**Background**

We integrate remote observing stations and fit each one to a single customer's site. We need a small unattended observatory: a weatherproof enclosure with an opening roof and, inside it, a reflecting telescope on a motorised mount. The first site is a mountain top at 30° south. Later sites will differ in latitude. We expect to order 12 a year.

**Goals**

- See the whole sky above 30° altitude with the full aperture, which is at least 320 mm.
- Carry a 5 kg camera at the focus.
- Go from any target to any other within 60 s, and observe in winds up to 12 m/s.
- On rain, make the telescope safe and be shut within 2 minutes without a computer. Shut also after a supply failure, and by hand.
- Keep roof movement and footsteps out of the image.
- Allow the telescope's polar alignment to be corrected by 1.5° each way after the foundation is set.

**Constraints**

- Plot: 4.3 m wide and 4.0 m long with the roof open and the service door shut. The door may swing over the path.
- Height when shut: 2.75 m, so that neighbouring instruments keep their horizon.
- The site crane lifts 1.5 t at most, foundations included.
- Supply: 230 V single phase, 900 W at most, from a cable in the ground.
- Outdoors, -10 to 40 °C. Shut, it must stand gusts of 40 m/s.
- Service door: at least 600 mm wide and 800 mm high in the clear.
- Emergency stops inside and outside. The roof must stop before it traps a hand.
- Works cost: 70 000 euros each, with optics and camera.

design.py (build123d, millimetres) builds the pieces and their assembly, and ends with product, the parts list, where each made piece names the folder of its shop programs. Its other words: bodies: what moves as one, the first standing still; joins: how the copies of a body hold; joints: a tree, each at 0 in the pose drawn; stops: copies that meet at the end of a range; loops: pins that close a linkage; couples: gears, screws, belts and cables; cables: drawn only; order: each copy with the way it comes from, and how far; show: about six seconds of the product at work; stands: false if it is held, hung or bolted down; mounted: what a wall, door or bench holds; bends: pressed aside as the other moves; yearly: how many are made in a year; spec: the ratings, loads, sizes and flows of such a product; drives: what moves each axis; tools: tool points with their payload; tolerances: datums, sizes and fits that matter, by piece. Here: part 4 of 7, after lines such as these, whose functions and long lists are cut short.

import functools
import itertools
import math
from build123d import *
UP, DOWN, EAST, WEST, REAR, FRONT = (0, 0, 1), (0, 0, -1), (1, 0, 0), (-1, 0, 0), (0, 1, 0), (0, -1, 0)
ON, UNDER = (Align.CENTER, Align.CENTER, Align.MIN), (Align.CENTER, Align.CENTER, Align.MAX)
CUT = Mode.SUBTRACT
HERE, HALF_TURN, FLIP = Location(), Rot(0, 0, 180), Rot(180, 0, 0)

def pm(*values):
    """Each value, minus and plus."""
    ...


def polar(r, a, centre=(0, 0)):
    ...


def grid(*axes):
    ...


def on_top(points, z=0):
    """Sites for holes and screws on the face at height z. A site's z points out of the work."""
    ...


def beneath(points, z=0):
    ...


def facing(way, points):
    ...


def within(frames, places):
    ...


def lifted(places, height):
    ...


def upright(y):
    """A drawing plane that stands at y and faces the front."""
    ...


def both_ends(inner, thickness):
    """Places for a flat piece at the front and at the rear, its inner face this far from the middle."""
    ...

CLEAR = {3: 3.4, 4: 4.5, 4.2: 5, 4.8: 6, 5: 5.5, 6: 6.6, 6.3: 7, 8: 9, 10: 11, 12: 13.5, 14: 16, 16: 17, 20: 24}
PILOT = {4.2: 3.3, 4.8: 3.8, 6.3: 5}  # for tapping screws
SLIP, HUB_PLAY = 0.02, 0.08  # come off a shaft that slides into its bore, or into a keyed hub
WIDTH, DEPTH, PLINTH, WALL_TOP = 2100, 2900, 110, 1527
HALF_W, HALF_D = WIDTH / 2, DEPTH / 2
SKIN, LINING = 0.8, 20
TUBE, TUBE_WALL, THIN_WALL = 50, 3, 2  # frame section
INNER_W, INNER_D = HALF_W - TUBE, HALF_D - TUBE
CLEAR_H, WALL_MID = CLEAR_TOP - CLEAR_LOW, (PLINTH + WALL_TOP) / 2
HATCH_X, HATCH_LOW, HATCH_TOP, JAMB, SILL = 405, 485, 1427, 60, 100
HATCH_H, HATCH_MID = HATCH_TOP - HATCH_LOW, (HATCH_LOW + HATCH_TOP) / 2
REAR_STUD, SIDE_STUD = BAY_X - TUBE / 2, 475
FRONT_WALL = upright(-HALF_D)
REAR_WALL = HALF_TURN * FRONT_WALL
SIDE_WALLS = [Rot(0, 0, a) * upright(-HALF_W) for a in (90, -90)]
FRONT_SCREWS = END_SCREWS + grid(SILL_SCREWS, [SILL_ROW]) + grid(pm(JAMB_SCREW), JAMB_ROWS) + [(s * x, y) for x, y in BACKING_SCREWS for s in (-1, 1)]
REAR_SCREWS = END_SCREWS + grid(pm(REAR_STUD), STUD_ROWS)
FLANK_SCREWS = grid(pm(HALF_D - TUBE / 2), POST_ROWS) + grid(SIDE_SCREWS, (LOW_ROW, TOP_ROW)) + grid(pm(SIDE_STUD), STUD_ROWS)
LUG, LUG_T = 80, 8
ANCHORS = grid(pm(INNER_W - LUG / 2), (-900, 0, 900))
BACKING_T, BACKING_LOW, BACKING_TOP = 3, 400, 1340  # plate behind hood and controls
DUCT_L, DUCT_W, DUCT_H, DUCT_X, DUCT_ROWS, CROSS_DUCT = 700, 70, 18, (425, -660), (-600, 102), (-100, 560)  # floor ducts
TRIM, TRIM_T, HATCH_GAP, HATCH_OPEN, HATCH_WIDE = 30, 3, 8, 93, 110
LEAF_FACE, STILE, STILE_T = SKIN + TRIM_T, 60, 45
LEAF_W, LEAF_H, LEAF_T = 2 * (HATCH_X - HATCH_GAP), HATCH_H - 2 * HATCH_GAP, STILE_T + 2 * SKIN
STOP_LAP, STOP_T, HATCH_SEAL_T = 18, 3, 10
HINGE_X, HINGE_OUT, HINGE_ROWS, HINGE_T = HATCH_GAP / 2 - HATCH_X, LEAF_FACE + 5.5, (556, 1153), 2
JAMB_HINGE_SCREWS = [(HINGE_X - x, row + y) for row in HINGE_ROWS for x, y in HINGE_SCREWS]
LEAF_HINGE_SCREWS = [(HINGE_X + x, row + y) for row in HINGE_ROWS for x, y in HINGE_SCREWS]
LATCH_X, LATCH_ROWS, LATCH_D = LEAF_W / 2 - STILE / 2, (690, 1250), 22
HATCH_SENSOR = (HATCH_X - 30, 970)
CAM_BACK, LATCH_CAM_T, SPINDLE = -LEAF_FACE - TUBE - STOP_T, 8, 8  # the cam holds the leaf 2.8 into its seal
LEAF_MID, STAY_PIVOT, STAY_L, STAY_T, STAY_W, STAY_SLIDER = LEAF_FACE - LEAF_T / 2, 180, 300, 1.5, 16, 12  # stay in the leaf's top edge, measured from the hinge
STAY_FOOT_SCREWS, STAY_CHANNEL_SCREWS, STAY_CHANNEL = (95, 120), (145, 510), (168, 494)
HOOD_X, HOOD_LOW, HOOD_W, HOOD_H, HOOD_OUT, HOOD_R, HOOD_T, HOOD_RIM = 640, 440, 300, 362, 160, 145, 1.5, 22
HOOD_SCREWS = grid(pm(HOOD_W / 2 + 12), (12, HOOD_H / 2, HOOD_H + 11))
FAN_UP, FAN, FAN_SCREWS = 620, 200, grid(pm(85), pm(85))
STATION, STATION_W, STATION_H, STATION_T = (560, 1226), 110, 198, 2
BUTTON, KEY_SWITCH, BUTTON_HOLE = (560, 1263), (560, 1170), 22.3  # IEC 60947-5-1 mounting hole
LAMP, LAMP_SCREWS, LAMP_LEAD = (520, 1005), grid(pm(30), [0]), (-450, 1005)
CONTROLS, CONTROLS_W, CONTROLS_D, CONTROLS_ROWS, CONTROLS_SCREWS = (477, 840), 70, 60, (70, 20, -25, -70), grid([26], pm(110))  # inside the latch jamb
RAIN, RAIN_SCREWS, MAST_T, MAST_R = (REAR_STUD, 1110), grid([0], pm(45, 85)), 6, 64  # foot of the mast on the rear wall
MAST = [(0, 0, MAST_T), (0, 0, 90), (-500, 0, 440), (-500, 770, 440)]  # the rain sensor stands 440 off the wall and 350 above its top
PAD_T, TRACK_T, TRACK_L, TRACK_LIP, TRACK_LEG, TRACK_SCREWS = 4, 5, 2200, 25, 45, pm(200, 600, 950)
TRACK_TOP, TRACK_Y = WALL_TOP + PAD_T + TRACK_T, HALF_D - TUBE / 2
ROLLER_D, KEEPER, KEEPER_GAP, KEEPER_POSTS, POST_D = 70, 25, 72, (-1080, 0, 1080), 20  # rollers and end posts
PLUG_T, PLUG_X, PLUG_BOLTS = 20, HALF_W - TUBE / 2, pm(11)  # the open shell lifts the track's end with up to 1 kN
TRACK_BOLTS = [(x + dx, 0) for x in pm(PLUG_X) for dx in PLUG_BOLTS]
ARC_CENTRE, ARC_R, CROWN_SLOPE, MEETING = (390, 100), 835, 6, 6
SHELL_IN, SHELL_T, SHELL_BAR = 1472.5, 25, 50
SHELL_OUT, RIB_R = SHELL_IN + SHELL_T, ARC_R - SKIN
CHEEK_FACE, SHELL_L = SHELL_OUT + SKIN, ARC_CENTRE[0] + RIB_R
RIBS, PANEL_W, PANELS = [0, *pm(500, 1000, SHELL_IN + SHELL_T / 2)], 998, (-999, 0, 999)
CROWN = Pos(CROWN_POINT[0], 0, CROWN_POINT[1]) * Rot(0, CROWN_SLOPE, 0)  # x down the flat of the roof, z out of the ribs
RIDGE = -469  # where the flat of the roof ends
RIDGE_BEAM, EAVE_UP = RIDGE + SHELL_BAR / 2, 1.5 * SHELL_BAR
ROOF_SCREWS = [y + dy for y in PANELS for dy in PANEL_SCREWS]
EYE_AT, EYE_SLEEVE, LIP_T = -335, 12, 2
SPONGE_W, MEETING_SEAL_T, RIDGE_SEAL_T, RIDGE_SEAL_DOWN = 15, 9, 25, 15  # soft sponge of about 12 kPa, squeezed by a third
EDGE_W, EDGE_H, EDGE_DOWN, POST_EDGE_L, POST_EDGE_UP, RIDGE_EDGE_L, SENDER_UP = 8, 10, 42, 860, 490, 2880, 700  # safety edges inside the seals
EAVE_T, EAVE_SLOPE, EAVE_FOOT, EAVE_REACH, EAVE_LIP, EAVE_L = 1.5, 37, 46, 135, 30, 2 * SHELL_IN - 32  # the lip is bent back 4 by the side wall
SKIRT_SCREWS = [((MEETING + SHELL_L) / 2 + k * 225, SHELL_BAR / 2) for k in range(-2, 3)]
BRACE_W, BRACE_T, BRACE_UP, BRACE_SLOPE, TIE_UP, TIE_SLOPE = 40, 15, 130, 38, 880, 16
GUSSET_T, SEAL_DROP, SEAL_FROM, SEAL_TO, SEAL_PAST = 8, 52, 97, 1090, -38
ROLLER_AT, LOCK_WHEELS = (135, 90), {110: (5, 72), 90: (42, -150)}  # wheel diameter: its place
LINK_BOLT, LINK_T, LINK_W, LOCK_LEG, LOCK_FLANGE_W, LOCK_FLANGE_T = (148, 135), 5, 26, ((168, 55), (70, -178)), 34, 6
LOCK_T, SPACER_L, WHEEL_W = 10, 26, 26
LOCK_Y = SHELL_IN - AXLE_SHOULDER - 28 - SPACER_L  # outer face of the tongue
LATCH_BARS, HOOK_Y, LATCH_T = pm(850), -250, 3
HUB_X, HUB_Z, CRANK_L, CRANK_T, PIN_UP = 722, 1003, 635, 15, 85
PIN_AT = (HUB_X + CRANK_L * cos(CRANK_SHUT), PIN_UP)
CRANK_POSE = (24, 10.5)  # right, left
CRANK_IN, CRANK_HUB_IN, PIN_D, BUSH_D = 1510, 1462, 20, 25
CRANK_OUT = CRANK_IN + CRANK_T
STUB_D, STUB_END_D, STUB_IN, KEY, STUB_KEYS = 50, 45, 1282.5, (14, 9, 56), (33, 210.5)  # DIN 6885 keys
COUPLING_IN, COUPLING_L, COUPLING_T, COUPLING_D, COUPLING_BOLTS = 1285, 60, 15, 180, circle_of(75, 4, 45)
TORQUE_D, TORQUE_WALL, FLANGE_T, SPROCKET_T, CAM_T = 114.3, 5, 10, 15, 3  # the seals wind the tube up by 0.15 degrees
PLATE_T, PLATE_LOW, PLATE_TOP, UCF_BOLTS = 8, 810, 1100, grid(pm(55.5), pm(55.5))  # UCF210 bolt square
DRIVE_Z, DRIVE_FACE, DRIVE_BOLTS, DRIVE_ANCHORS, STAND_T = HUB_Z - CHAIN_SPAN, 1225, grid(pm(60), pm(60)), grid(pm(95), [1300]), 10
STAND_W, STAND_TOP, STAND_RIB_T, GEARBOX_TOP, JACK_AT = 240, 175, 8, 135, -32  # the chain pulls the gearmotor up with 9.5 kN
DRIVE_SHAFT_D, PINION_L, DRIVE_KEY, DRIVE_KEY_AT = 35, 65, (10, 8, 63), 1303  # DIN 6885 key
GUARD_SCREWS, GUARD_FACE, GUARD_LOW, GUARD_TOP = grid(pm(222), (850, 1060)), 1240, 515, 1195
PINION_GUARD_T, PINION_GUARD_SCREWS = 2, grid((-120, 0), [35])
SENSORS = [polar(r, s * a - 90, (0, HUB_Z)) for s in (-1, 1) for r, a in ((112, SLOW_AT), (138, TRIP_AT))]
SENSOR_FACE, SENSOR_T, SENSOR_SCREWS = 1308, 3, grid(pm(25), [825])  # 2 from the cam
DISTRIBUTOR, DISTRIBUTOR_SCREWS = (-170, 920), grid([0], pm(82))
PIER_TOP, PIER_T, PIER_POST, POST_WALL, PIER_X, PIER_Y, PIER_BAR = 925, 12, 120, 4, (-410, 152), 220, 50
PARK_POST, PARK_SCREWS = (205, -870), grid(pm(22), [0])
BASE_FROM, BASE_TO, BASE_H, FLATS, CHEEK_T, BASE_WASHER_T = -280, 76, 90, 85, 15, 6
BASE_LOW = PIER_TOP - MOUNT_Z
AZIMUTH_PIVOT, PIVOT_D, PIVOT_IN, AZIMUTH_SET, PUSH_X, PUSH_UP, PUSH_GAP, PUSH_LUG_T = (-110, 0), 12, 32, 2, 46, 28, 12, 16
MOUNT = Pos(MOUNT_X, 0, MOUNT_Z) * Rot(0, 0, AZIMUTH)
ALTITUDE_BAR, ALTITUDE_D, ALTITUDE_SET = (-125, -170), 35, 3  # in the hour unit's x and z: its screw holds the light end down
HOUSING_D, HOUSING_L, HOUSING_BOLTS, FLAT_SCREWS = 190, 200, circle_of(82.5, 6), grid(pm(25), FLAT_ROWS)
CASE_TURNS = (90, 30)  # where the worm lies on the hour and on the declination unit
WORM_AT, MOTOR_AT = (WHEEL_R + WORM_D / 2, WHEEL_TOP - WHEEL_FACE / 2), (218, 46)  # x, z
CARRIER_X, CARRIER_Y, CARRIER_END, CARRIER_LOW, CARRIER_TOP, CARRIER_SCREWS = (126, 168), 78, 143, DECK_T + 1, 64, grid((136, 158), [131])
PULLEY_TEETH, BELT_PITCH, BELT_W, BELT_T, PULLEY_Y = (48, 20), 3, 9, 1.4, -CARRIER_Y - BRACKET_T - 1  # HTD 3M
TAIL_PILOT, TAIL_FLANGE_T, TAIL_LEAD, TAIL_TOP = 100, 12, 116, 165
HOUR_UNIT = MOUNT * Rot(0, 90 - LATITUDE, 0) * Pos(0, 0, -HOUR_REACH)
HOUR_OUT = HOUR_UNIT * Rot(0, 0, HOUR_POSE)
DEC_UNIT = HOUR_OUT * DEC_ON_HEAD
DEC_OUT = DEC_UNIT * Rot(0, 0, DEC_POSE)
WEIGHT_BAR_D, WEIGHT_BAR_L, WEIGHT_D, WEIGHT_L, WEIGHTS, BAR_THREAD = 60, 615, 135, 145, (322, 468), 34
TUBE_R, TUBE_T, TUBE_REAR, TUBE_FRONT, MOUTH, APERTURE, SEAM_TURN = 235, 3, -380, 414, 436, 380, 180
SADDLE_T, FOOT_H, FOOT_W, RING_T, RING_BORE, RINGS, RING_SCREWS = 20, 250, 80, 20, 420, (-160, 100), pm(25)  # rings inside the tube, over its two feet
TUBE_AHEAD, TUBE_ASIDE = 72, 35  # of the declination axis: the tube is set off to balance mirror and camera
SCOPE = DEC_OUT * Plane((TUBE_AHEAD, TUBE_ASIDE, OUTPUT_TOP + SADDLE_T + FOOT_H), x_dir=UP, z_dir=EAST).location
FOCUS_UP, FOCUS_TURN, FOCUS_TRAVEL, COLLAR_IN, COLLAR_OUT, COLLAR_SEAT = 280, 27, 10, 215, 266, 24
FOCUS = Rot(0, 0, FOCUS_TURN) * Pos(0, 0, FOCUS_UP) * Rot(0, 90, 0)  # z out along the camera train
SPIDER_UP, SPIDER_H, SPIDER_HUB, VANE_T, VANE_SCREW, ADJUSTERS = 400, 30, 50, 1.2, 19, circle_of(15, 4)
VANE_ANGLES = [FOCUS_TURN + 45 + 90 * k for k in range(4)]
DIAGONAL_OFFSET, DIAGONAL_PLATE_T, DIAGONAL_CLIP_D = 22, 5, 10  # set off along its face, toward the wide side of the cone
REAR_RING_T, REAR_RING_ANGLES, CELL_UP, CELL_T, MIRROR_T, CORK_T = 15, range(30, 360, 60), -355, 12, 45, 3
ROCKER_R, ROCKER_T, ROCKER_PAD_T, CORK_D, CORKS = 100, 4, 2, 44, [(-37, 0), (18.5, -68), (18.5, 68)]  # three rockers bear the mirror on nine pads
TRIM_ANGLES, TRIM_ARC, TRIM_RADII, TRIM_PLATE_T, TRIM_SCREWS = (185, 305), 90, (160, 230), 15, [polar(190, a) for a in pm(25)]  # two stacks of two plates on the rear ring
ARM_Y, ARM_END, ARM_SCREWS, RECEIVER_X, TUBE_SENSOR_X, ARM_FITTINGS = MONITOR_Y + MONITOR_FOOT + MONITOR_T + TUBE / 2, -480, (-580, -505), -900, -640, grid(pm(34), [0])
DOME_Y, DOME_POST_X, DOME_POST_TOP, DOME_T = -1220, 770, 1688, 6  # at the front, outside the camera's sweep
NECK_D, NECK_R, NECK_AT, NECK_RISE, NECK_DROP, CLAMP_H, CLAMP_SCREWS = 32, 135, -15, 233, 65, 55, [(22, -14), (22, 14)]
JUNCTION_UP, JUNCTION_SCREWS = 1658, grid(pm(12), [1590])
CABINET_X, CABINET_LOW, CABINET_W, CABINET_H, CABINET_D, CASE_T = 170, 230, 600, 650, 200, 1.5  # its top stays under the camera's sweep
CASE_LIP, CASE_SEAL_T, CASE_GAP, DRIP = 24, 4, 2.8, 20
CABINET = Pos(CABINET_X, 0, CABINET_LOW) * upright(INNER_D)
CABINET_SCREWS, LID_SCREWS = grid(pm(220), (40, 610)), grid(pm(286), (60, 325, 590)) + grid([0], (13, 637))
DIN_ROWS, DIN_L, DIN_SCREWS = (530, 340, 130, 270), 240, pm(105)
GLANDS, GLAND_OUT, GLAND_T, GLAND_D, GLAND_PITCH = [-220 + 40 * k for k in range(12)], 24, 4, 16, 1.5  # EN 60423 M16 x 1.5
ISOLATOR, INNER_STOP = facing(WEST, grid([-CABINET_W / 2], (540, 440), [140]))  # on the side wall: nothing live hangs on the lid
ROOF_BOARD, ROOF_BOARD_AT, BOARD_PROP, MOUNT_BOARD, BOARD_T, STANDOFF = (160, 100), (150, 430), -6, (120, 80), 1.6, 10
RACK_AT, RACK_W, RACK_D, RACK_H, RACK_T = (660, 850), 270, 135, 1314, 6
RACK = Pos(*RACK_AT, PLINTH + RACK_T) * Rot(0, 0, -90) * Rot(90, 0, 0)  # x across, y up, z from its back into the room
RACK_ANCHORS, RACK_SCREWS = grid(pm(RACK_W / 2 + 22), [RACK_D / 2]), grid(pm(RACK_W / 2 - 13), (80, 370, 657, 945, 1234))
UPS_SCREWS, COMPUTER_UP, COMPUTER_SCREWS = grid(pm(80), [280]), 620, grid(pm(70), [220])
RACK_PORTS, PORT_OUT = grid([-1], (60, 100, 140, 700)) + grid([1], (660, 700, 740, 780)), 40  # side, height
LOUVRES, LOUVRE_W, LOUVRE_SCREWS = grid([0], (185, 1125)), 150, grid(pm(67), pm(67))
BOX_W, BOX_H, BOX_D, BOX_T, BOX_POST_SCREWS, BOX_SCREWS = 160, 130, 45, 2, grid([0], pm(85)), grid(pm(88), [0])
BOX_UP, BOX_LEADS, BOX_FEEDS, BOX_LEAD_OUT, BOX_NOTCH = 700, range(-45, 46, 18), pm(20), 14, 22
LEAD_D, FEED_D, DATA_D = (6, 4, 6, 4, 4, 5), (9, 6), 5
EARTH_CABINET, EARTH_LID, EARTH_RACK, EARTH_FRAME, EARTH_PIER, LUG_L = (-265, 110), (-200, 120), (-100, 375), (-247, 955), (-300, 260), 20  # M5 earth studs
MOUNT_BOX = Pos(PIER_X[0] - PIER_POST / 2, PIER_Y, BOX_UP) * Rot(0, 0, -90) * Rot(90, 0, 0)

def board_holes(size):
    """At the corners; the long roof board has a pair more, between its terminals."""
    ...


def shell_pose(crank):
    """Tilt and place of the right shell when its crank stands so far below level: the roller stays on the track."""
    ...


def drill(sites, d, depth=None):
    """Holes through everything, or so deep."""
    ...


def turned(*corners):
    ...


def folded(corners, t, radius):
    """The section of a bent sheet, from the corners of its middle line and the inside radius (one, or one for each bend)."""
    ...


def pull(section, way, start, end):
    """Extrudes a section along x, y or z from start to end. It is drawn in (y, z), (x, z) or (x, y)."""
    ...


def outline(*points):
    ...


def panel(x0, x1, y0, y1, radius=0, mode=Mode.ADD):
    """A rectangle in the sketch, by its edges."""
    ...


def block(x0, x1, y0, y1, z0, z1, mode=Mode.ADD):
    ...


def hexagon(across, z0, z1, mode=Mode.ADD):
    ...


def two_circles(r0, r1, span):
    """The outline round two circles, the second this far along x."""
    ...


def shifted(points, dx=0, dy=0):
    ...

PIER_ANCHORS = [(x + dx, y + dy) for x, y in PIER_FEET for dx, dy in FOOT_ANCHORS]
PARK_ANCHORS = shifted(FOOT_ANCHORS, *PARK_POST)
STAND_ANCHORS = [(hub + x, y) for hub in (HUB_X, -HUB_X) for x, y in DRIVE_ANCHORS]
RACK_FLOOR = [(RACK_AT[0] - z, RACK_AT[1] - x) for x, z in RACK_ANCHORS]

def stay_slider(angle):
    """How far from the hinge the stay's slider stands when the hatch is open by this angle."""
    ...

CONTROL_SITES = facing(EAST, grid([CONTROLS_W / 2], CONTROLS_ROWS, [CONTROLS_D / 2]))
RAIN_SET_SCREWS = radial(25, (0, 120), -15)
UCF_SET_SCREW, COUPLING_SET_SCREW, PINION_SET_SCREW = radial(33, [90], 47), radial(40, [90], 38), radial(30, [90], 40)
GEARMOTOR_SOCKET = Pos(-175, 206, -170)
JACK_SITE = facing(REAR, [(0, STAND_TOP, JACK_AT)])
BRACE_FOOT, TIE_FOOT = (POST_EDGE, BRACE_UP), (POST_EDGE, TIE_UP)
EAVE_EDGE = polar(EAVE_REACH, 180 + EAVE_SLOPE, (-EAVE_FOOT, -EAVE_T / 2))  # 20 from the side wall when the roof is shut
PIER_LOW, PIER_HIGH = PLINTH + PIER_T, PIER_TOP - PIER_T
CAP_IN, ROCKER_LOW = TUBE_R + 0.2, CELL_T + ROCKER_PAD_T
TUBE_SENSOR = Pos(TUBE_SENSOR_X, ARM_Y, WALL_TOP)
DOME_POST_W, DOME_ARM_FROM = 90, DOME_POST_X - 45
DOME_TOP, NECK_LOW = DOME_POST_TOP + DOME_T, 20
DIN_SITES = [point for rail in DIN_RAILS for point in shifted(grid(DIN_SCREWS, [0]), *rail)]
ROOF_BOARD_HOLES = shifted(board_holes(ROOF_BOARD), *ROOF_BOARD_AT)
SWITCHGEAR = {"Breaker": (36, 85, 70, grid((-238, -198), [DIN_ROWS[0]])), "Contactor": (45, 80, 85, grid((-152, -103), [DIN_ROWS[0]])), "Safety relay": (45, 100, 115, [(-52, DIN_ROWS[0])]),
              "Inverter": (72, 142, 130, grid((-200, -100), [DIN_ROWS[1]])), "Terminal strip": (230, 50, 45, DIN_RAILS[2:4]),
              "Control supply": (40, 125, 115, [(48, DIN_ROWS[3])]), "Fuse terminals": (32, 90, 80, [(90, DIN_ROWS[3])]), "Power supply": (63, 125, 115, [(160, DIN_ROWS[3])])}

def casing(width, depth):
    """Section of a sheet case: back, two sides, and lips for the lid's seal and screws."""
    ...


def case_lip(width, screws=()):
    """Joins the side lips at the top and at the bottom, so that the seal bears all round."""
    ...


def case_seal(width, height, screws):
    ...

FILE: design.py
def case_top(width, height, depth):
    """It overhangs the lid, and drips clear of it."""
    edge = (height + CASE_T / 2, depth + 10)
    with BuildPart() as p:
        pull(folded([(edge[0], 0), edge, polar(DRIP, 110, edge)], CASE_T, CASE_T), "x", *pm(width / 2 + 8))
    return p.part


def make_cabinet():
    with BuildPart() as p:
        pull(casing(CABINET_W, CABINET_D), "y", 0, CABINET_H)
        drill(on_top(CABINET_SCREWS), CLEAR[6.3], 5)
        drill(on_top(DIN_SITES), PILOT[4.2], 5)
        drill(on_top(LID_SCREWS[:-2], CABINET_D), PILOT[4.2], 5)
        drill([ISOLATOR, INNER_STOP], BUTTON_HOLE, 5)
        drill(on_top(ROOF_BOARD_HOLES), 4.2, 5)
    return p.part


def make_cabinet_top():
    return case_top(CABINET_W, CABINET_H, CABINET_D)


def make_cabinet_lip():
    return case_lip(CABINET_W, LID_SCREWS[-2:-1])


def make_cabinet_seal():
    return case_seal(CABINET_W, CABINET_H, LID_SCREWS)


GLAND_SITES = facing(FRONT, grid(GLANDS, [-GLAND_T], [GLAND_OUT]))


def make_gland_plate():
    with BuildPart() as p:
        block(*pm(CABINET_W / 2), -GLAND_T, 0, 0, CABINET_D)
        drill(GLAND_SITES, GLAND_D)
        drill(facing(FRONT, [(EARTH_CABINET[0], 0, EARTH_CABINET[1])]), CLEAR[5])
    return p.part


def make_cabinet_lid():
    """Its upper edge is tucked under the top."""
    x, y, low, t = CABINET_W / 2 + 4, -8, -16, CASE_T
    with BuildPart() as p:
        pull(folded([(-x, low), (-x, t / 2), (x, t / 2), (x, low)], t, t), "y", y + 1.5 * t + 1, CABINET_H - 1)
        pull(folded([(y, low), (y, t / 2), (CABINET_H / 2, t / 2)], t, t), "x", *pm(x - 1.5 * t - 1))
        drill(on_top(LID_SCREWS), CLEAR[4.2])
        drill(on_top([EARTH_LID]), CLEAR[5])
    return p.part


def make_din_rail():
    """EN 60715, 35 x 7.5."""
    with BuildPart() as p:
        half = [(13.5, 0), (13.5, 6.5), (17.5, 6.5), (17.5, 7.5), (12.5, 7.5), (12.5, 1)]
        pull(outline(*half, *((-y, z) for y, z in reversed(half))), "x", *pm(DIN_L / 2))
        drill(on_top(grid(DIN_SCREWS, [0])), CLEAR[4.2])
    return p.part


def make_switchgear(name):
    """A unit that clips on the rail."""
    width, height, depth, _ = SWITCHGEAR[name]
    with BuildPart() as p:
        block(*pm(width / 2), *pm(height / 2), 7.5, depth - 12)
        block(*pm(width / 2), *pm(height / 4), depth - 12, depth)
        for s in (-1, 1):
            pull(outline(*((s * y, z) for y, z in ((17.55, 7.5), (17.55, 6.45), (17, 6.45), (17.55, 4), (19, 4), (19, 7.5)))), "x", *pm(width / 2))
    return p.part


def make_gland():
    with BuildPart() as p:
        turned((0, -8), (GLAND_D, -8), (GLAND_D, 5.5), (21.2, 5.5), (21.2, 19), (15.2, 25), (0, 25))
        hexagon(19, 0, 3.5)
        drill([HERE], 10)
    return p.part


def make_earth_lug():
    """DIN 46234, 6 mm2, for M5."""
    with BuildPart() as p:
        pull(two_circles(5, 2.5, 9), "z", 0, 1)
        with Locations(facing(EAST, [(9, 0, 3)])):
            Cylinder(2.9, LUG_L - 9, align=ON)
        drill([HERE], 5.3)
    return p.part


def board(size):
    with BuildPart() as p:
        with BuildSketch():
            RectangleRounded(*size, 3)
        extrude(amount=BOARD_T)
        drill(on_top(board_holes(size)), 3.2)
    return p.part


def make_roof_board():
    return board(ROOF_BOARD)


def make_mount_board():
    return board(MOUNT_BOARD)


PORT_SITES = [facing((side, 0, 0), [(side * RACK_W / 2, y, PORT_OUT)])[0] for side, y in RACK_PORTS]


def make_rack():
    with BuildPart() as p:
        pull(casing(RACK_W, RACK_D), "y", 0, RACK_H)
        drill(on_top(RACK_SCREWS, RACK_D), PILOT[4.2], 5)
        drill(on_top(UPS_SCREWS + shifted(COMPUTER_SCREWS, dy=COMPUTER_UP) + [EARTH_RACK]), CLEAR[5], 5)
        drill(PORT_SITES, GLAND_D + 0.2, 5)
    return p.part


def make_rack_foot():
    with BuildPart() as p:
        block(*pm(RACK_W / 2 + 42), -RACK_T, 0, 0, RACK_D)
        drill(facing(REAR, [(x, 0, z) for x, z in RACK_ANCHORS]), CLEAR[12])
    return p.part


def make_rack_top():
    return case_top(RACK_W, RACK_H, RACK_D)


def make_rack_lip():
    return case_lip(RACK_W)


def make_rack_seal():
    return case_seal(RACK_W, RACK_H, RACK_SCREWS)

def make_rack_cover():
    with BuildPart() as p:
        block(*pm(RACK_W / 2), 6, RACK_H - 1, 0, CASE_T)
        with BuildSketch():
            with Locations(LOUVRES):
                RectangleRounded(LOUVRE_W - 34, LOUVRE_W - 34, 5)
        extrude(amount=CASE_T, mode=CUT)
        drill(on_top(RACK_SCREWS), CLEAR[4.2])
        drill(on_top([point for at in LOUVRES for point in shifted(LOUVRE_SCREWS, *at)]), PILOT[4.2])
    return p.part


def make_louvre():
    with BuildPart() as p:
        Box(LOUVRE_W, LOUVRE_W, 4, align=ON)
        Box(LOUVRE_W - 28, LOUVRE_W - 28, 16, align=ON)
        with Locations((0, 0, 8)), GridLocations(1, 15, 1, 7):
            Box(LOUVRE_W - 38, 7, 34, rotation=(45, 0, 0), mode=CUT)
        drill(on_top(LOUVRE_SCREWS), CLEAR[4.2])
    return p.part


def make_gland_nut():
    with BuildPart() as p:
        hexagon(22, 0, 5)
        drill([HERE], GLAND_D)
    return p.part


def make_ups():
    with BuildPart() as p:
        block(-105, 105, 0, 330, 0, 125)
        drill(beneath(UPS_SCREWS), 5, 12)
    return p.part


def make_computer():
    with BuildPart() as p:
        block(-100, 100, 0, 250, 0, 70)
        with Locations((0, 125, 70)), GridLocations(16, 1, 11, 1):
            Box(9, 250, 24, mode=CUT)
        drill(beneath(COMPUTER_SCREWS), 5, 12)
    return p.part


def make_box_plate():
    with BuildPart() as p:
        with BuildSketch():
            RectangleRounded(BOX_W + 36, 196, 6)
        extrude(amount=BOX_T)
        drill(on_top(BOX_POST_SCREWS), CLEAR[4])
        drill(on_top(BOX_SCREWS), PILOT[4.2])
        drill(on_top(board_holes(MOUNT_BOARD)), 4.2)
    return p.part


def make_box_cover():
    with BuildPart() as p:
        Box(BOX_W, BOX_H, BOX_D, align=ON)
        fillet(p.edges().filter_by(Axis.Z), 6)
        with BuildSketch():
            SlotOverall(BOX_W + 34, 20)
        extrude(amount=4)
        with BuildSketch():
            RectangleRounded(BOX_W - 5, BOX_H - 5, 3.5)
        extrude(amount=BOX_D - 2.5, mode=CUT)
        drill(on_top(BOX_SCREWS), CLEAR[4.2])
        block(*pm(max(BOX_LEADS) + 10), 0, BOX_H, 0, BOX_NOTCH, CUT)
        block(*pm(max(BOX_FEEDS) + 10), -BOX_H, 0, 0, BOX_NOTCH, CUT)
    return p.part


def slit_grommet(places, sizes):
    """The cables are laid in by the slits. The cover squeezes it by 12 % and grips them, and comes off without them."""
    with BuildPart() as p:
        with BuildSketch():
            panel(*pm(max(places) + 10), 0, BOX_NOTCH + 3)
            for x, d in zip(places, sizes):
                panel(x - 0.3, x + 0.3, BOX_LEAD_OUT, BOX_NOTCH + 3, mode=CUT)
                with Locations((x, BOX_LEAD_OUT)):
                    Circle(d / 2 + 0.1, mode=CUT)
        extrude(amount=12)
    return p.part


def make_lead_grommet():
    return slit_grommet(BOX_LEADS, LEAD_D)


def make_feed_grommet():
    return slit_grommet(BOX_FEEDS, FEED_D)


# ====================================================================================================== fasteners

CAP_HEAD = {3: 5.5, 4: 7, 5: 8.5, 6: 10, 8: 13, 10: 16, 12: 18}
BUTTON_HEAD = {4: 7.6, 5: 9.5, 6: 10.5, 8: 14}
SOCKET = {3: 2.5, 4: 3, 5: 4, 6: 5, 8: 6, 10: 8, 12: 10}
HEX = {5: (8, 3.5, 4.7, 6.2), 8: (13, 5.3, 6.8, 9.2), 10: (16, 6.4, 8.4, 11.4), 12: (18, 7.5, 10.8, 14.4), 14: (21, 8.8, 12.8, 17), 16: (24, 10, 14.8, 19.6), 20: (30, 12.5, 18, 24)}
WASHER = {10: (10.5, 20, 2), 12: (13, 24, 2.5), 20: (21, 37, 3)}


@functools.cache
def make_fastener(designation):
    """A standard part from its name, such as ISO4762 M8x25."""
    kind, size = designation.split(",")[0].split()
    d, length = [*map(float, size.lstrip("M").split("x")), 0][:2]
    shank = [(d, 0), (d, -length, 0.6), (0, -length)]
    with BuildPart() as p:
        if kind == "ISO4762":
            turned((0, d), (CAP_HEAD[d], d, 0.1 * d), (CAP_HEAD[d], 0), *shank)
            hexagon(SOCKET[d], 0.45 * d, d, CUT)
        elif kind == "ISO7380":
            turned((0, 0.55 * d), (0.7 * d, 0.55 * d), (0.9 * BUTTON_HEAD[d], 0.22 * d), (BUTTON_HEAD[d], 0.08 * d), (BUTTON_HEAD[d], 0), *shank)
            hexagon(0.62 * d, 0.2 * d, d, CUT)
        elif kind == "ISO10642":
            turned((0, 0), (2.24 * d, 0), (d, -0.62 * d), *shank[1:])
            hexagon(0.62 * d, -0.44 * d, 0, CUT)
        elif kind == "ISO4017":
            turned((0, 0), *shank)
            hexagon(HEX[d][0], 0, HEX[d][1])
        elif kind == "ISO4026":
            turned((0, 0), *shank)
            hexagon(d / 2, -0.39 * length, 0, CUT)
        elif kind == "TAPPING":
            turned((0, 0.83 * d), (1.27 * d, 0.83 * d), (1.9 * d, 0.48 * d), (1.9 * d, 0), (d, 0), (d, 0.8 * d - length), (0.2 * d, -length), (0, -length))
            with Locations((0, 0, 0.83 * d)), PolarLocations(0, 2, angular_range=180):
                Box(d, 0.2 * d, 0.9 * d, mode=CUT)
        elif kind == "ISO7089":
            bore, outside, thick = WASHER[d]
            turned((bore, 0), (outside, 0), (outside, thick), (bore, thick))
        elif kind == "ISO2338":
            turned((0, 0), (d, 0, 0.1 * d), (d, length, 0.1 * d), (0, length))
        elif kind == "STANDOFF":
            turned((d, 0), (4.2, 0), (4.2, length), (d, length))
        else:  # nuts: ISO4035 thin, ISO7040 with a nylon insert
            across, _, high, locked = HEX[d]
            hexagon(across, 0, d / 2 if kind == "ISO4035" else high)
            if kind == "ISO7040":
                turned((0, high), (0.94 * across, high), (0.8 * across, locked), (0, locked))
            drill([HERE], d)
    return p.part


# ========================================================================================================= places

CRANKS = [Pos(HUB_X, 0, HUB_Z) * Rot(0, CRANK_POSE[0], 0), Pos(-HUB_X, 0, HUB_Z) * Rot(0, 180 - CRANK_POSE[1], 0)]  # right, left
SHAFT_ENDS = within(CRANKS, [Rot(90, 0, 0), Rot(-90, 0, 0)])  # front, rear
SHELLS = [shell_pose(CRANK_POSE[0]), HALF_TURN * shell_pose(CRANK_POSE[1])]
RIGHT_SHELL, LEFT_SHELL = SHELLS[:1], SHELLS[1:]
CROWNS = within(SHELLS, [CROWN])
EAVES = within(SHELLS, [Pos(SHELL_L, 0, SHELL_BAR) * Rot(0, 0, -90)])
HUBS = (HUB_X, -HUB_X)
FRONT_SEATS = [Pos(x, -INNER_D, 0) * HALF_TURN * upright(0) for x in HUBS]  # on the bearing plates, z into the room
REAR_SEATS = [Pos(x, 0, 0) * upright(INNER_D) for x in HUBS]
BEARING_SEATS = within([FRONT_SEATS[0], REAR_SEATS[0], FRONT_SEATS[1], REAR_SEATS[1]], [Pos(0, HUB_Z)])
INSERTS, COUPLINGS = within(SHAFT_ENDS, [Pos(0, 0, INNER_D) * FLIP]), lifted(SHAFT_ENDS, COUPLING_IN)
TUBE_FLANGES = [end * Pos(0, 0, COUPLING_IN - t - FLANGE_T) for end, t in zip(SHAFT_ENDS, (CAM_T, SPROCKET_T) * 2)]
DRIVES = [Plane((x, DRIVE_FACE, DRIVE_Z), x_dir=WEST, z_dir=REAR).location for x in HUBS]
PINIONS = lifted(DRIVES, COUPLING_IN - SPROCKET_T - DRIVE_FACE)
DISTRIBUTORS = [seat * Pos(side * DISTRIBUTOR[0], DISTRIBUTOR[1]) for seat, side in zip(FRONT_SEATS, (-1, 1))]
TRACKS = [turn * Pos(0, -TRACK_Y, TRACK_TOP) for turn in (HERE, HALF_TURN)]
AXLES = within(SHELLS, [Plane((ROLLER_AT[0], s * SHELL_IN, ROLLER_AT[1]), x_dir=UP, z_dir=(0, -s, 0)).location for s in (-1, 1)])
PINS = within(SHELLS, [facing((0, s, 0), [(PIN_AT[0], s * CHEEK_FACE, PIN_AT[1])])[0] for s in (-1, 1)])
ARM_IN = LOCK_Y - SPACER_L - LOCK_T
STUDS = {d: within(RIGHT_SHELL, [facing((0, s, 0), [(x, s * (ARM_IN + LOCK_T), z)])[0] for s in (-1, 1)]) for d, (x, z) in LOCK_WHEELS.items()}
ALL_STUDS = [site for sites in STUDS.values() for site in sites]
LOCK_EDGE = Plane(LOCK_LEG[0], x_dir=Vector(LOCK_LEG[1]) - Vector(LOCK_LEG[0]), z_dir=(Vector(LOCK_LEG[1]) - Vector(LOCK_LEG[0])).rotate(Axis.Z, 90)).location
HINGE_POINT = (FRONT_WALL * Pos(HINGE_X, HATCH_MID, HINGE_OUT)).position
LEAF = Pos(HINGE_POINT) * Rot(0, 0, -HATCH_OPEN) * Pos(-HINGE_POINT) * FRONT_WALL
STAY_CHANNEL_SITE = LEAF * Pos(HINGE_X, HATCH_TOP - HATCH_GAP, LEAF_MID) * Rot(-90, 0, 0)
STAY_FOOT_SITE, STAY_SLIDER_SITE = Pos(HINGE_X + STAY_PIVOT, -HALF_D - LEAF_MID, HATCH_TOP), STAY_CHANNEL_SITE * Pos(stay_slider(HATCH_OPEN), 0, HATCH_GAP)
CONTROL_STATION = Pos(CONTROLS[0], -INNER_D, CONTROLS[1]) * HALF_TURN * upright(0)
LATCHES = within([LEAF], on_top(grid([LATCH_X], LATCH_ROWS), LEAF_FACE))
HOODS = within([FRONT_WALL], on_top(grid(pm(HOOD_X), [HOOD_LOW]), SKIN))
FANS = within([FRONT_WALL], beneath(grid(pm(HOOD_X), [FAN_UP]), -BACKING_T))
WARNING = FRONT_WALL * Pos(-LAMP[0], LAMP[1], SKIN)
RAIN_SITE = REAR_WALL * Pos(*RAIN, SKIN)
MAST_HEAD = RAIN_SITE * Pos(*MAST[-1]) * Rot(-90, 0, 0)
HATCH_SENSOR_SITE = FRONT_WALL * Pos(*HATCH_SENSOR, -TUBE - STOP_T)
END_WALLS, MID_TUBE = [FRONT_WALL, REAR_WALL], -TUBE / 2
UNITS, OUTPUTS = [HOUR_UNIT, DEC_UNIT], [HOUR_OUT, DEC_OUT]
CASES = [unit * Pos(0, 0, -HOUSING_L) * Rot(0, 0, turn) * FLIP for unit, turn in zip(UNITS, CASE_TURNS)]
WHEEL_HUBS = within(OUTPUTS, [Pos(0, 0, -HOUSING_L) * FLIP])
WHEELS = [hub * Rot(0, 0, -turn) for hub, turn in zip(WHEEL_HUBS, CASE_TURNS)]
TAILS = [CASES[0] * HALF_TURN, CASES[1]]
WORMS = within(CASES, [Pos(WORM_AT[0], 0, WORM_AT[1]) * Rot(-90, 0, 0)])
STEPPERS = within(CASES, [upright(-CARRIER_Y) * Pos(*MOTOR_AT)])
PULLEYS = [within(CASES, [upright(PULLEY_Y) * Pos(*at)]) for at in (WORM_AT, MOTOR_AT)]
BELT_SLOPE = math.degrees(math.atan2(MOTOR_AT[1] - WORM_AT[1], MOTOR_AT[0] - WORM_AT[0]))
ALTITUDE = HOUR_UNIT * upright(0) * Pos(*ALTITUDE_BAR)
AZIMUTH_LUGS = [MOUNT * Plane((PUSH_X, s * (FLATS + PUSH_GAP), BASE_LOW), x_dir=(-s, 0, 0), z_dir=(0, s, 0)).location for s in (-1, 1)]
WEIGHT_BAR = CASES[1] * Pos(0, 0, TAIL_TOP)
TRAIN, SPIDER = SCOPE * FOCUS, SCOPE * Pos(0, 0, SPIDER_UP) * Rot(0, 0, VANE_ANGLES[0])
VANES = [SPIDER * Rot(0, 0, 90 * k) for k in range(4)]
TUBE_RINGS = [SCOPE * Pos(0, 0, z - TUBE_AHEAD - RING_T / 2) for z in RINGS]
TRIM_STACKS = [SCOPE * Rot(0, 0, a) * Pos(0, 0, TUBE_REAR) * FLIP for a in TRIM_ANGLES]
CELL = SCOPE * Pos(0, 0, CELL_UP)
ROCKERS = [CELL * Rot(0, 0, a) * Pos(ROCKER_R, 0, ROCKER_LOW) for a in (0, 120, 240)]
LENS_SEAT = SCOPE * Pos(0, 0, MOUTH)
DIAGONAL = SCOPE * Rot(0, 0, FOCUS_TURN) * Pos(0, 0, FOCUS_UP) * Rot(0, -45, 0) * Pos(-DIAGONAL_OFFSET, 0, 0)
RECEIVER = Pos(RECEIVER_X, ARM_Y, WALL_TOP)
TRUSSES = [upright(y) for y in pm(PIER_Y)]
PARK = Pos(*PARK_POST, PIER_TOP)
NECK_CLAMP = Pos(DOME_POST_X, DOME_Y, DOME_TOP)
NECK = NECK_CLAMP * Pos(NECK_AT, 0, NECK_LOW)
DOME = NECK * Pos(-2 * NECK_R, 0, NECK_RISE - NECK_DROP)
JUNCTION = Pos(DOME_ARM_FROM, DOME_Y, 0) * Rot(0, 0, -90) * Rot(90, 0, 0)
LID, RACK_COVER = CABINET * Pos(0, 0, CABINET_D + CASE_GAP), RACK * Pos(0, 0, RACK_D + CASE_GAP)
CABINET_SWITCHES, LOUVRE_SITES = within([CABINET], [ISOLATOR, INNER_STOP]), within([RACK_COVER], on_top(LOUVRES, CASE_T))
BOARDS = [CABINET * Pos(*ROOF_BOARD_AT), MOUNT_BOX]
BOARD_HOLES = [site for frame, size in zip(BOARDS, (ROOF_BOARD, MOUNT_BOARD)) for site in within([frame], on_top(board_holes(size)))]
ANCHOR_SITES = on_top(ANCHORS, PLINTH + LUG_T) + on_top(STAND_ANCHORS, PLINTH + STAND_T) + on_top(RACK_FLOOR, PLINTH + RACK_T)
PIER_ANCHOR_SITES = on_top(PIER_ANCHORS + PARK_ANCHORS, PIER_LOW)
STATION_FACE = SKIN + STATION_T
# Earth points, x along the lug. Cabinet, lid and rack have a stud with a nut; frame and pier are tapped.
EARTH_INSIDE = [CABINET * Plane((EARTH_CABINET[0], 0, EARTH_CABINET[1]), x_dir=EAST, z_dir=REAR).location, LID * Pos(*EARTH_LID) * Rot(0, 0, 90) * FLIP, RACK * Pos(*EARTH_RACK, CASE_T)]
EARTH_OUTSIDE = within(EARTH_INSIDE[:1], [Pos(0, 0, -GLAND_T) * FLIP * HALF_TURN, Pos(0, 0, -GLAND_T - 1) * FLIP * Rot(0, 0, 90)])
EARTH_TAPPED = [Plane((-HUB_X - EARTH_FRAME[0], INNER_D, EARTH_FRAME[1]), x_dir=DOWN, z_dir=FRONT).location, Pos(*EARTH_PIER, PIER_TOP) * Rot(0, 0, 90)]


def each_end(inner, thickness, place=HERE, shells=SHELLS):
    return within(shells, [end * place for end in both_ends(inner, thickness)])


def each_side(frame, points, y):
    """Sites on both outer faces of something that is symmetric about y = 0."""
    return within([frame], [site for s in (-1, 1) for site in facing((0, s, 0), [(x, s * y, z) for x, z in points])])


def seal_under(start, end):
    return [Pos((start + end) / 2, s * (SHELL_IN + SHELL_T / 2), 0) * turn for s, turn in ((-1, HERE), (1, HALF_TURN))]


def on_meeting_face(up):
    return Plane((MEETING, up), x_dir=REAR, z_dir=WEST).location


def case_lips(case, height, depth):
    return [case * Pos(0, 0, depth), case * Pos(0, height, depth) * HALF_TURN]


PLACES = {
    # plinth and frame
    "Plinth": [HERE], "Pier footing": [HERE],
    "Floor duct": within(on_top(grid(DUCT_X, DUCT_ROWS), PLINTH), [Rot(0, 0, 90)]) + on_top([CROSS_DUCT], PLINTH),
    "Corner post": [Pos(x * (HALF_W + MID_TUBE), y * (HALF_D + MID_TUBE), WALL_MID) * Rot(0, 0, 90 * k) for k, (x, y) in enumerate(((1, -1), (1, 1), (-1, 1), (-1, -1)))],
    "Corner plug": on_top([(x * PLUG_X, y * TRACK_Y) for x, y in ((1, -1), (1, 1), (-1, 1), (-1, -1))], WALL_TOP + PAD_T),
    "End sole": within(END_WALLS, [Pos(0, PLINTH + TUBE / 2, MID_TUBE)]),
    "End rail": within(END_WALLS, [Pos(0, WALL_TOP - TUBE / 2, MID_TUBE)]),
    "Side sole": within(SIDE_WALLS, [Pos(0, PLINTH + TUBE / 2, MID_TUBE)]),
    "Side rail": within(SIDE_WALLS, [Pos(0, WALL_TOP - TUBE / 2, MID_TUBE)]),
    "Side stud": within(SIDE_WALLS, on_top(grid(pm(SIDE_STUD), [WALL_MID]), MID_TUBE)),
    "Rear stud": within([REAR_WALL], on_top(grid(pm(REAR_STUD), [WALL_MID]), MID_TUBE)),
    "Hinge jamb": [FRONT_WALL * Pos(-HATCH_X - JAMB / 2, WALL_MID, MID_TUBE)],
    "Latch jamb": [FRONT_WALL * Pos(HATCH_X + JAMB / 2, WALL_MID, MID_TUBE)],
    "Sill": [FRONT_WALL * Pos(0, HATCH_LOW - SILL / 2, MID_TUBE)],
    "Header": [FRONT_WALL * Pos(0, HATCH_TOP + TUBE / 2, MID_TUBE)],
    "Cabinet rail": [upright(INNER_D + TUBE / 4) * Pos(0, CABINET_LOW + y) for _, y in CABINET_SCREWS[:2]],
    "Anchor lug": on_top(ANCHORS, PLINTH),
    "Bearing plate": within([HERE, HALF_TURN], [Pos(HUB_X, 0, 0) * end for end in both_ends(INNER_D, PLATE_T)]),
    "Backing plate": [FRONT_WALL * Pos(0, 0, -BACKING_T), FRONT_WALL * Rot(0, 180, 0)],
    "Hatch stop": [FRONT_WALL * Pos(0, 0, -TUBE - STOP_T)],
    "Anchor washer": ANCHOR_SITES, "Anchor bolt": lifted(ANCHOR_SITES, WASHER[12][2]),
    # skins
    "Front skin": [FRONT_WALL], "Rear skin": [REAR_WALL], "Side skin": SIDE_WALLS,
    "Side lining": within(SIDE_WALLS, on_top(grid((-2 * SIDE_STUD, 0, 2 * SIDE_STUD), [0]), -LINING)),
    "Rear lining": [REAR_WALL * Pos(0, 0, -LINING)],
    "Corner lining": [REAR_WALL * Pos(0, 0, -LINING), REAR_WALL * Rot(0, 180, 0)],
    "Wall screw": [site for wall, screws in zip(END_WALLS + SIDE_WALLS, (FRONT_SCREWS, REAR_SCREWS, FLANK_SCREWS, FLANK_SCREWS)) for site in within([wall], on_top(screws, SKIN))],
    "Shaft seal": within(END_WALLS, on_top(grid(HUBS, [HUB_Z]), SKIN)),
    # hatch, hoods and controls
    "Hatch trim": [FRONT_WALL * Pos(0, 0, SKIN)], "Hatch seal": [FRONT_WALL * Pos(0, 0, -TUBE)],
    "Hinge stile": [LEAF * Pos(-LATCH_X, HATCH_MID, LEAF_MID)], "Latch stile": [LEAF * Pos(LATCH_X, HATCH_MID, LEAF_MID)],
    "Hatch rail": [LEAF * Pos(0, HATCH_MID - (LEAF_H - STILE) / 2, LEAF_MID)], "Stay rail": [LEAF * Pos(0, HATCH_MID + (LEAF_H - STILE) / 2, LEAF_MID)],
    "Stay channel": [STAY_CHANNEL_SITE], "Stay foot": [STAY_FOOT_SITE],
    "Stay arm": [Plane(STAY_FOOT_SITE.position, x_dir=STAY_SLIDER_SITE.position - STAY_FOOT_SITE.position, z_dir=UP).location],
    "Stay screw": within([STAY_FOOT_SITE], beneath([(s - STAY_PIVOT, 0) for s in STAY_FOOT_SCREWS], -STAY_T)) + within([STAY_CHANNEL_SITE], on_top(grid(STAY_CHANNEL_SCREWS, [0]), STAY_T)),
    "Hatch face": [LEAF * Pos(0, 0, LEAF_FACE - SKIN)], "Hatch back": [LEAF * Pos(0, 0, LEAF_FACE - LEAF_T)],
    "Jamb hinge": within([FRONT_WALL], on_top(grid([HINGE_X], HINGE_ROWS), HINGE_OUT)),
    "Leaf hinge": within([LEAF], on_top(grid([HINGE_X], HINGE_ROWS), HINGE_OUT)),
    "Hinge screw": within([FRONT_WALL], on_top(JAMB_HINGE_SCREWS, LEAF_FACE + HINGE_T)) + within([LEAF], on_top(LEAF_HINGE_SCREWS, LEAF_FACE + HINGE_T)),
    "Latch body": LATCHES, "Latch spindle": LATCHES, "Latch nut": within(LATCHES, [Pos(0, 0, -LEAF_T) * FLIP]),
    "Latch cam": within(LATCHES, [Pos(0, 0, CAM_BACK - LATCH_CAM_T) * Rot(0, 0, -90)]), "Cam screw": within(LATCHES, beneath([(0, 0)], CAM_BACK - LATCH_CAM_T)),
    "Hatch sensor": [HATCH_SENSOR_SITE * Pos(0, 0, STOP_T)], "Hatch sensor nut": [HATCH_SENSOR_SITE * FLIP],
    "Hood flange": HOODS, "Hood": HOODS,
    "Hood side": within(HOODS, [Plane.YZ.offset(x).location for x in (-HOOD_W / 2, HOOD_W / 2 - HOOD_T)]),
    "Hood screw": within(HOODS, on_top(HOOD_SCREWS, HOOD_T)),
    "Fan": FANS, "Fan screw": within(FANS, on_top(FAN_SCREWS, 6)),
    "Filter": within([FRONT_WALL], on_top(grid(pm(HOOD_X), [FAN_UP]))),
    "Stop plate": [FRONT_WALL * Pos(0, 0, SKIN)], "Stop surround": [FRONT_WALL * Pos(*BUTTON, STATION_FACE), CABINET_SWITCHES[1]],
    "Stop button": [FRONT_WALL * Pos(*BUTTON, STATION_FACE + 1.5), CONTROL_STATION * CONTROL_SITES[0], CABINET_SWITCHES[1] * Pos(0, 0, 1.5)],
    "Key switch": [FRONT_WALL * Pos(*KEY_SWITCH, STATION_FACE)], "Control station": [CONTROL_STATION], "Push button": within([CONTROL_STATION], CONTROL_SITES[1:]),
    "Button nut": within([FRONT_WALL], beneath([BUTTON, KEY_SWITCH], -BACKING_T)) + within(CABINET_SWITCHES, beneath([(0, 0)], -CASE_T)),
    "Warning lamp": [WARNING], "Mast flange": [RAIN_SITE], "Mast": [RAIN_SITE], "Mast screw": within([RAIN_SITE], on_top(RAIN_SCREWS, MAST_T)),
    "Wall bush": [FRONT_WALL * Pos(*LAMP_LEAD, -TUBE), REAR_WALL * Pos(*RAIN, -TUBE)],
    "Rain sensor": [MAST_HEAD], "Mast set screw": within([MAST_HEAD], lifted(RAIN_SET_SCREWS, NECK_D / 2 + 12 - 25)),
    "Fitting screw": [site for unit, screws in ((WARNING, LAMP_SCREWS), (CONTROL_STATION, CONTROLS_SCREWS), (JUNCTION, JUNCTION_SCREWS), (RECEIVER, ARM_FITTINGS), (TUBE_SENSOR, ARM_FITTINGS))
                      for site in within([unit], on_top(screws, 4))],
    # tracks
    "Track pad": lifted(TRACKS, -TRACK_T - PAD_T), "Track": TRACKS, "Track bolt": within(TRACKS, on_top(TRACK_BOLTS)),
    "Track screw": within(END_WALLS, beneath(grid(TRACK_SCREWS, [WALL_TOP - TUBE / 2]), -TUBE - TRACK_T)),
    "Keeper post": within(TRACKS, on_top(grid(KEEPER_POSTS, [0]))), "Buffer": within(TRACKS, on_top(grid(KEEPER_POSTS[::2], [0]))),
    "Post screw": within(TRACKS, beneath(grid(KEEPER_POSTS, [0]), -TRACK_T)),
    "Keeper": lifted(TRACKS, KEEPER_GAP + KEEPER / 2), "Keeper screw": within(TRACKS, on_top(grid(KEEPER_POSTS, [0]), KEEPER_GAP + KEEPER)),
    # roof drives
    "Bearing housing": BEARING_SEATS, "Bearing insert": INSERTS, "Insert set screw": lifted(within(INSERTS, UCF_SET_SCREW), -HUB_PLAY / 2),
    "Bearing bolt": within(BEARING_SEATS, on_top(UCF_BOLTS, 16)), "Bearing nut": within(BEARING_SEATS, beneath(UCF_BOLTS, -PLATE_T)),
    "Stub shaft": lifted(SHAFT_ENDS, STUB_IN),
    "Coupling key": within(SHAFT_ENDS, [Pos(STUB_D / 2, 0, STUB_IN + STUB_KEYS[0])]), "Crank key": within(SHAFT_ENDS, [Pos(STUB_END_D / 2, 0, STUB_IN + STUB_KEYS[1])]),
    "Coupling hub": COUPLINGS, "Coupling set screw": lifted(within(COUPLINGS, COUPLING_SET_SCREW), 1 - HUB_PLAY / 2),
    "Torque tube": SHAFT_ENDS[1::2], "Tube flange": TUBE_FLANGES,
    "Coupling bolt": within(TUBE_FLANGES[1::2], beneath(COUPLING_BOLTS)), "Cam bolt": within(TUBE_FLANGES[::2], beneath(COUPLING_BOLTS)),
    "Chain wheel": lifted(SHAFT_ENDS[1::2], COUPLING_IN - SPROCKET_T),
    "Limit cam": [COUPLINGS[0] * FLIP, COUPLINGS[2] * Pos(0, 0, -CAM_T)],
    "Chain": [Plane((x, COUPLING_IN - SPROCKET_T, HUB_Z), x_dir=DOWN, z_dir=REAR).location for x in HUBS],
    "Gearmotor": DRIVES, "Gearmotor shaft": DRIVES, "Motor plug": within(DRIVES, [GEARMOTOR_SOCKET]), "Motor stand": DRIVES,
    "Stand rib": within(DRIVES, [Plane.YZ.offset(x).location for x in (-STAND_W / 2, STAND_W / 2 - STAND_RIB_T)]),
    "Jack screw": within(DRIVES, lifted(JACK_SITE, GEARBOX_TOP + 50 - STAND_TOP)), "Jack nut": within(DRIVES, JACK_SITE),
    "Stand washer": within(DRIVES, on_top(DRIVE_BOLTS, STAND_T)), "Stand bolt": within(DRIVES, on_top(DRIVE_BOLTS, STAND_T + WASHER[10][2])),
    "Chain pinion": PINIONS, "Pinion key": within(DRIVES, [Pos(DRIVE_SHAFT_D / 2, 0, DRIVE_KEY_AT - DRIVE_FACE)]), "Pinion set screw": lifted(within(PINIONS, PINION_SET_SCREW), -0.5),
    "Chain guard": REAR_SEATS, "Guard screw": within(REAR_SEATS, on_top(GUARD_SCREWS, CASE_T)),
    "Pinion guard": within(DRIVES, [Plane.YZ.offset(x).location for x in (-STAND_W / 2 - PINION_GUARD_T, STAND_W / 2)]),
    "Pinion guard screw": within(DRIVES, [site for s in (-1, 1) for site in facing((s, 0, 0), [(s * (STAND_W / 2 + PINION_GUARD_T), *at) for at in PINION_GUARD_SCREWS])]),

    "Sensor bracket": FRONT_SEATS, "Sensor bracket screw": within(FRONT_SEATS, on_top(SENSOR_SCREWS, 3)),
    "Limit sensor": within(FRONT_SEATS, beneath(SENSORS, INNER_D - SENSOR_FACE - 3)), "Limit sensor nut": within(FRONT_SEATS, on_top(SENSORS, INNER_D - SENSOR_FACE)),
    "Distributor": DISTRIBUTORS, "Distributor screw": within(DISTRIBUTORS, on_top(DISTRIBUTOR_SCREWS, 6)),
    "Crank": lifted(SHAFT_ENDS, CRANK_IN), "Crank hub": lifted(SHAFT_ENDS, CRANK_HUB_IN), "Crank bush": within(SHAFT_ENDS, [Pos(CRANK_L, 0, CRANK_IN)]),
    "Shaft cap": lifted(SHAFT_ENDS, CRANK_OUT) + [WEIGHT_BAR * Pos(0, 0, WEIGHT_BAR_L)],
    "Shaft cap screw": lifted(SHAFT_ENDS, CRANK_OUT + 10) + [WEIGHT_BAR * Pos(0, 0, WEIGHT_BAR_L + 10)],
    # shells
    "Shell rail": within(SHELLS, [Pos((MEETING + SHELL_L) / 2, 0, SHELL_BAR / 2) * turn * upright(-SHELL_IN - SHELL_T / 2) for turn in (HERE, HALF_TURN)]),
    "Meeting post": each_end(SHELL_IN + SHELL_T / 2, 0, Pos(MEETING + SHELL_BAR / 2, SHELL_BAR) * Rot(0, 0, 90)),
    "Shell brace": each_end(SHELL_IN + BRACE_T / 2, 0, Pos(*BRACE_FOOT) * Rot(0, 0, BRACE_SLOPE)),
    "Shell tie": each_end(SHELL_IN + BRACE_T / 2, 0, Pos(*TIE_FOOT) * Rot(0, 0, -TIE_SLOPE)),
    "Shell beam": within(SHELLS, [CROWN * Pos(RIDGE_BEAM, 0, -SHELL_BAR / 2), Pos(SHELL_L - SHELL_BAR / 2, 0, EAVE_UP) * Rot(0, 90, 0)]),
    "Rib": within(SHELLS, [upright(y) for y in RIBS]),
    "Roller gusset": each_end(SHELL_IN, GUSSET_T), "Pin gusset": each_end(SHELL_OUT - GUSSET_T, GUSSET_T),
    "Cheek": each_end(SHELL_OUT, SKIN), "Cheek lining": each_end(SHELL_IN + BRACE_T, SHELL_T - BRACE_T),
    "Edge trim": each_end(CHEEK_FACE, LIP_T), "Skirt": each_end(CHEEK_FACE, LIP_T),
    "Skirt screw": [site for shell in SHELLS for site in each_side(shell, SKIRT_SCREWS, CHEEK_FACE + LIP_T)],
    "Middle panel": SHELLS, "End panel": within(SHELLS, [Pos(0, PANELS[-1], 0)]), "Mirrored end panel": within(SHELLS, [Pos(0, PANELS[0], 0)]),
    "Roof insulation": within(CROWNS, on_top(grid([0], pm(SHELL_IN / 2)), -SHELL_BAR)),
    "Ridge cap": lifted(CROWNS[:1], SKIN), "Ridge upstand": lifted(CROWNS[1:], SKIN),
    "Ridge strip": within(CROWNS[:1], [Plane((RIDGE + SHELL_BAR - LIP_T, 0, -SHELL_BAR), x_dir=REAR, z_dir=EAST).location]),
    "Ridge screw": within(CROWNS, on_top(grid([RIDGE_BEAM], ROOF_SCREWS), SKIN + LIP_T)),
    "Eave screw": within(SHELLS, facing(EAST, grid([SHELL_L + SKIN], ROOF_SCREWS, [EAVE_UP]))),
    "Eye bolt": within(CROWNS, on_top(grid([EYE_AT], RIBS[-2:]), SKIN)), "Eye nut": within(CROWNS, beneath(grid([EYE_AT], RIBS[-2:]), -SHELL_BAR)),
    "Eye sleeve": within(CROWNS, on_top(grid([EYE_AT], RIBS[-2:]), -SHELL_BAR)),
    "Eye guard": each_end(CHEEK_FACE, LIP_T, shells=RIGHT_SHELL),
    "Ridge plate": each_end(CHEEK_FACE, LIP_T, shells=LEFT_SHELL), "Corner flashing": each_end(CHEEK_FACE, LIP_T, shells=LEFT_SHELL),
    "Lower seal": within(SHELLS, seal_under(SEAL_FROM, SEAL_TO)), "Corner seal": within(LEFT_SHELL, seal_under(SEAL_PAST, SEAL_FROM - 1)),
    "Eave carrier": EAVES, "Eave seal": within(EAVES, [Pos(0, *EAVE_EDGE) * Rot(180 + EAVE_SLOPE, 0, 0)]),
    "Meeting seal": each_end(SHELL_OUT - SPONGE_W / 2, 0, on_meeting_face(477)), "Post edge": each_end(SHELL_IN + EDGE_W / 2, 0, on_meeting_face(POST_EDGE_UP), LEFT_SHELL),
    "Ridge edge": within(CROWNS[1:], [Plane((RIDGE, 0, -EDGE_DOWN), x_dir=REAR, z_dir=WEST).location]),
    "Edge sender": within(LEFT_SHELL, [upright(SHELL_IN) * Pos(MEETING + SHELL_BAR / 2, SENDER_UP)]),
    "Ridge seal": within(CROWNS[1:], [Plane((RIDGE, 0, -RIDGE_SEAL_DOWN), x_dir=REAR, z_dir=WEST).location]),
    "Latch bar": within(CROWNS[1:], on_top(grid([0], LATCH_BARS), -SHELL_BAR)), "Ridge hook": within(CROWNS[:1], [Pos(0, HOOK_Y, -SHELL_BAR)]),
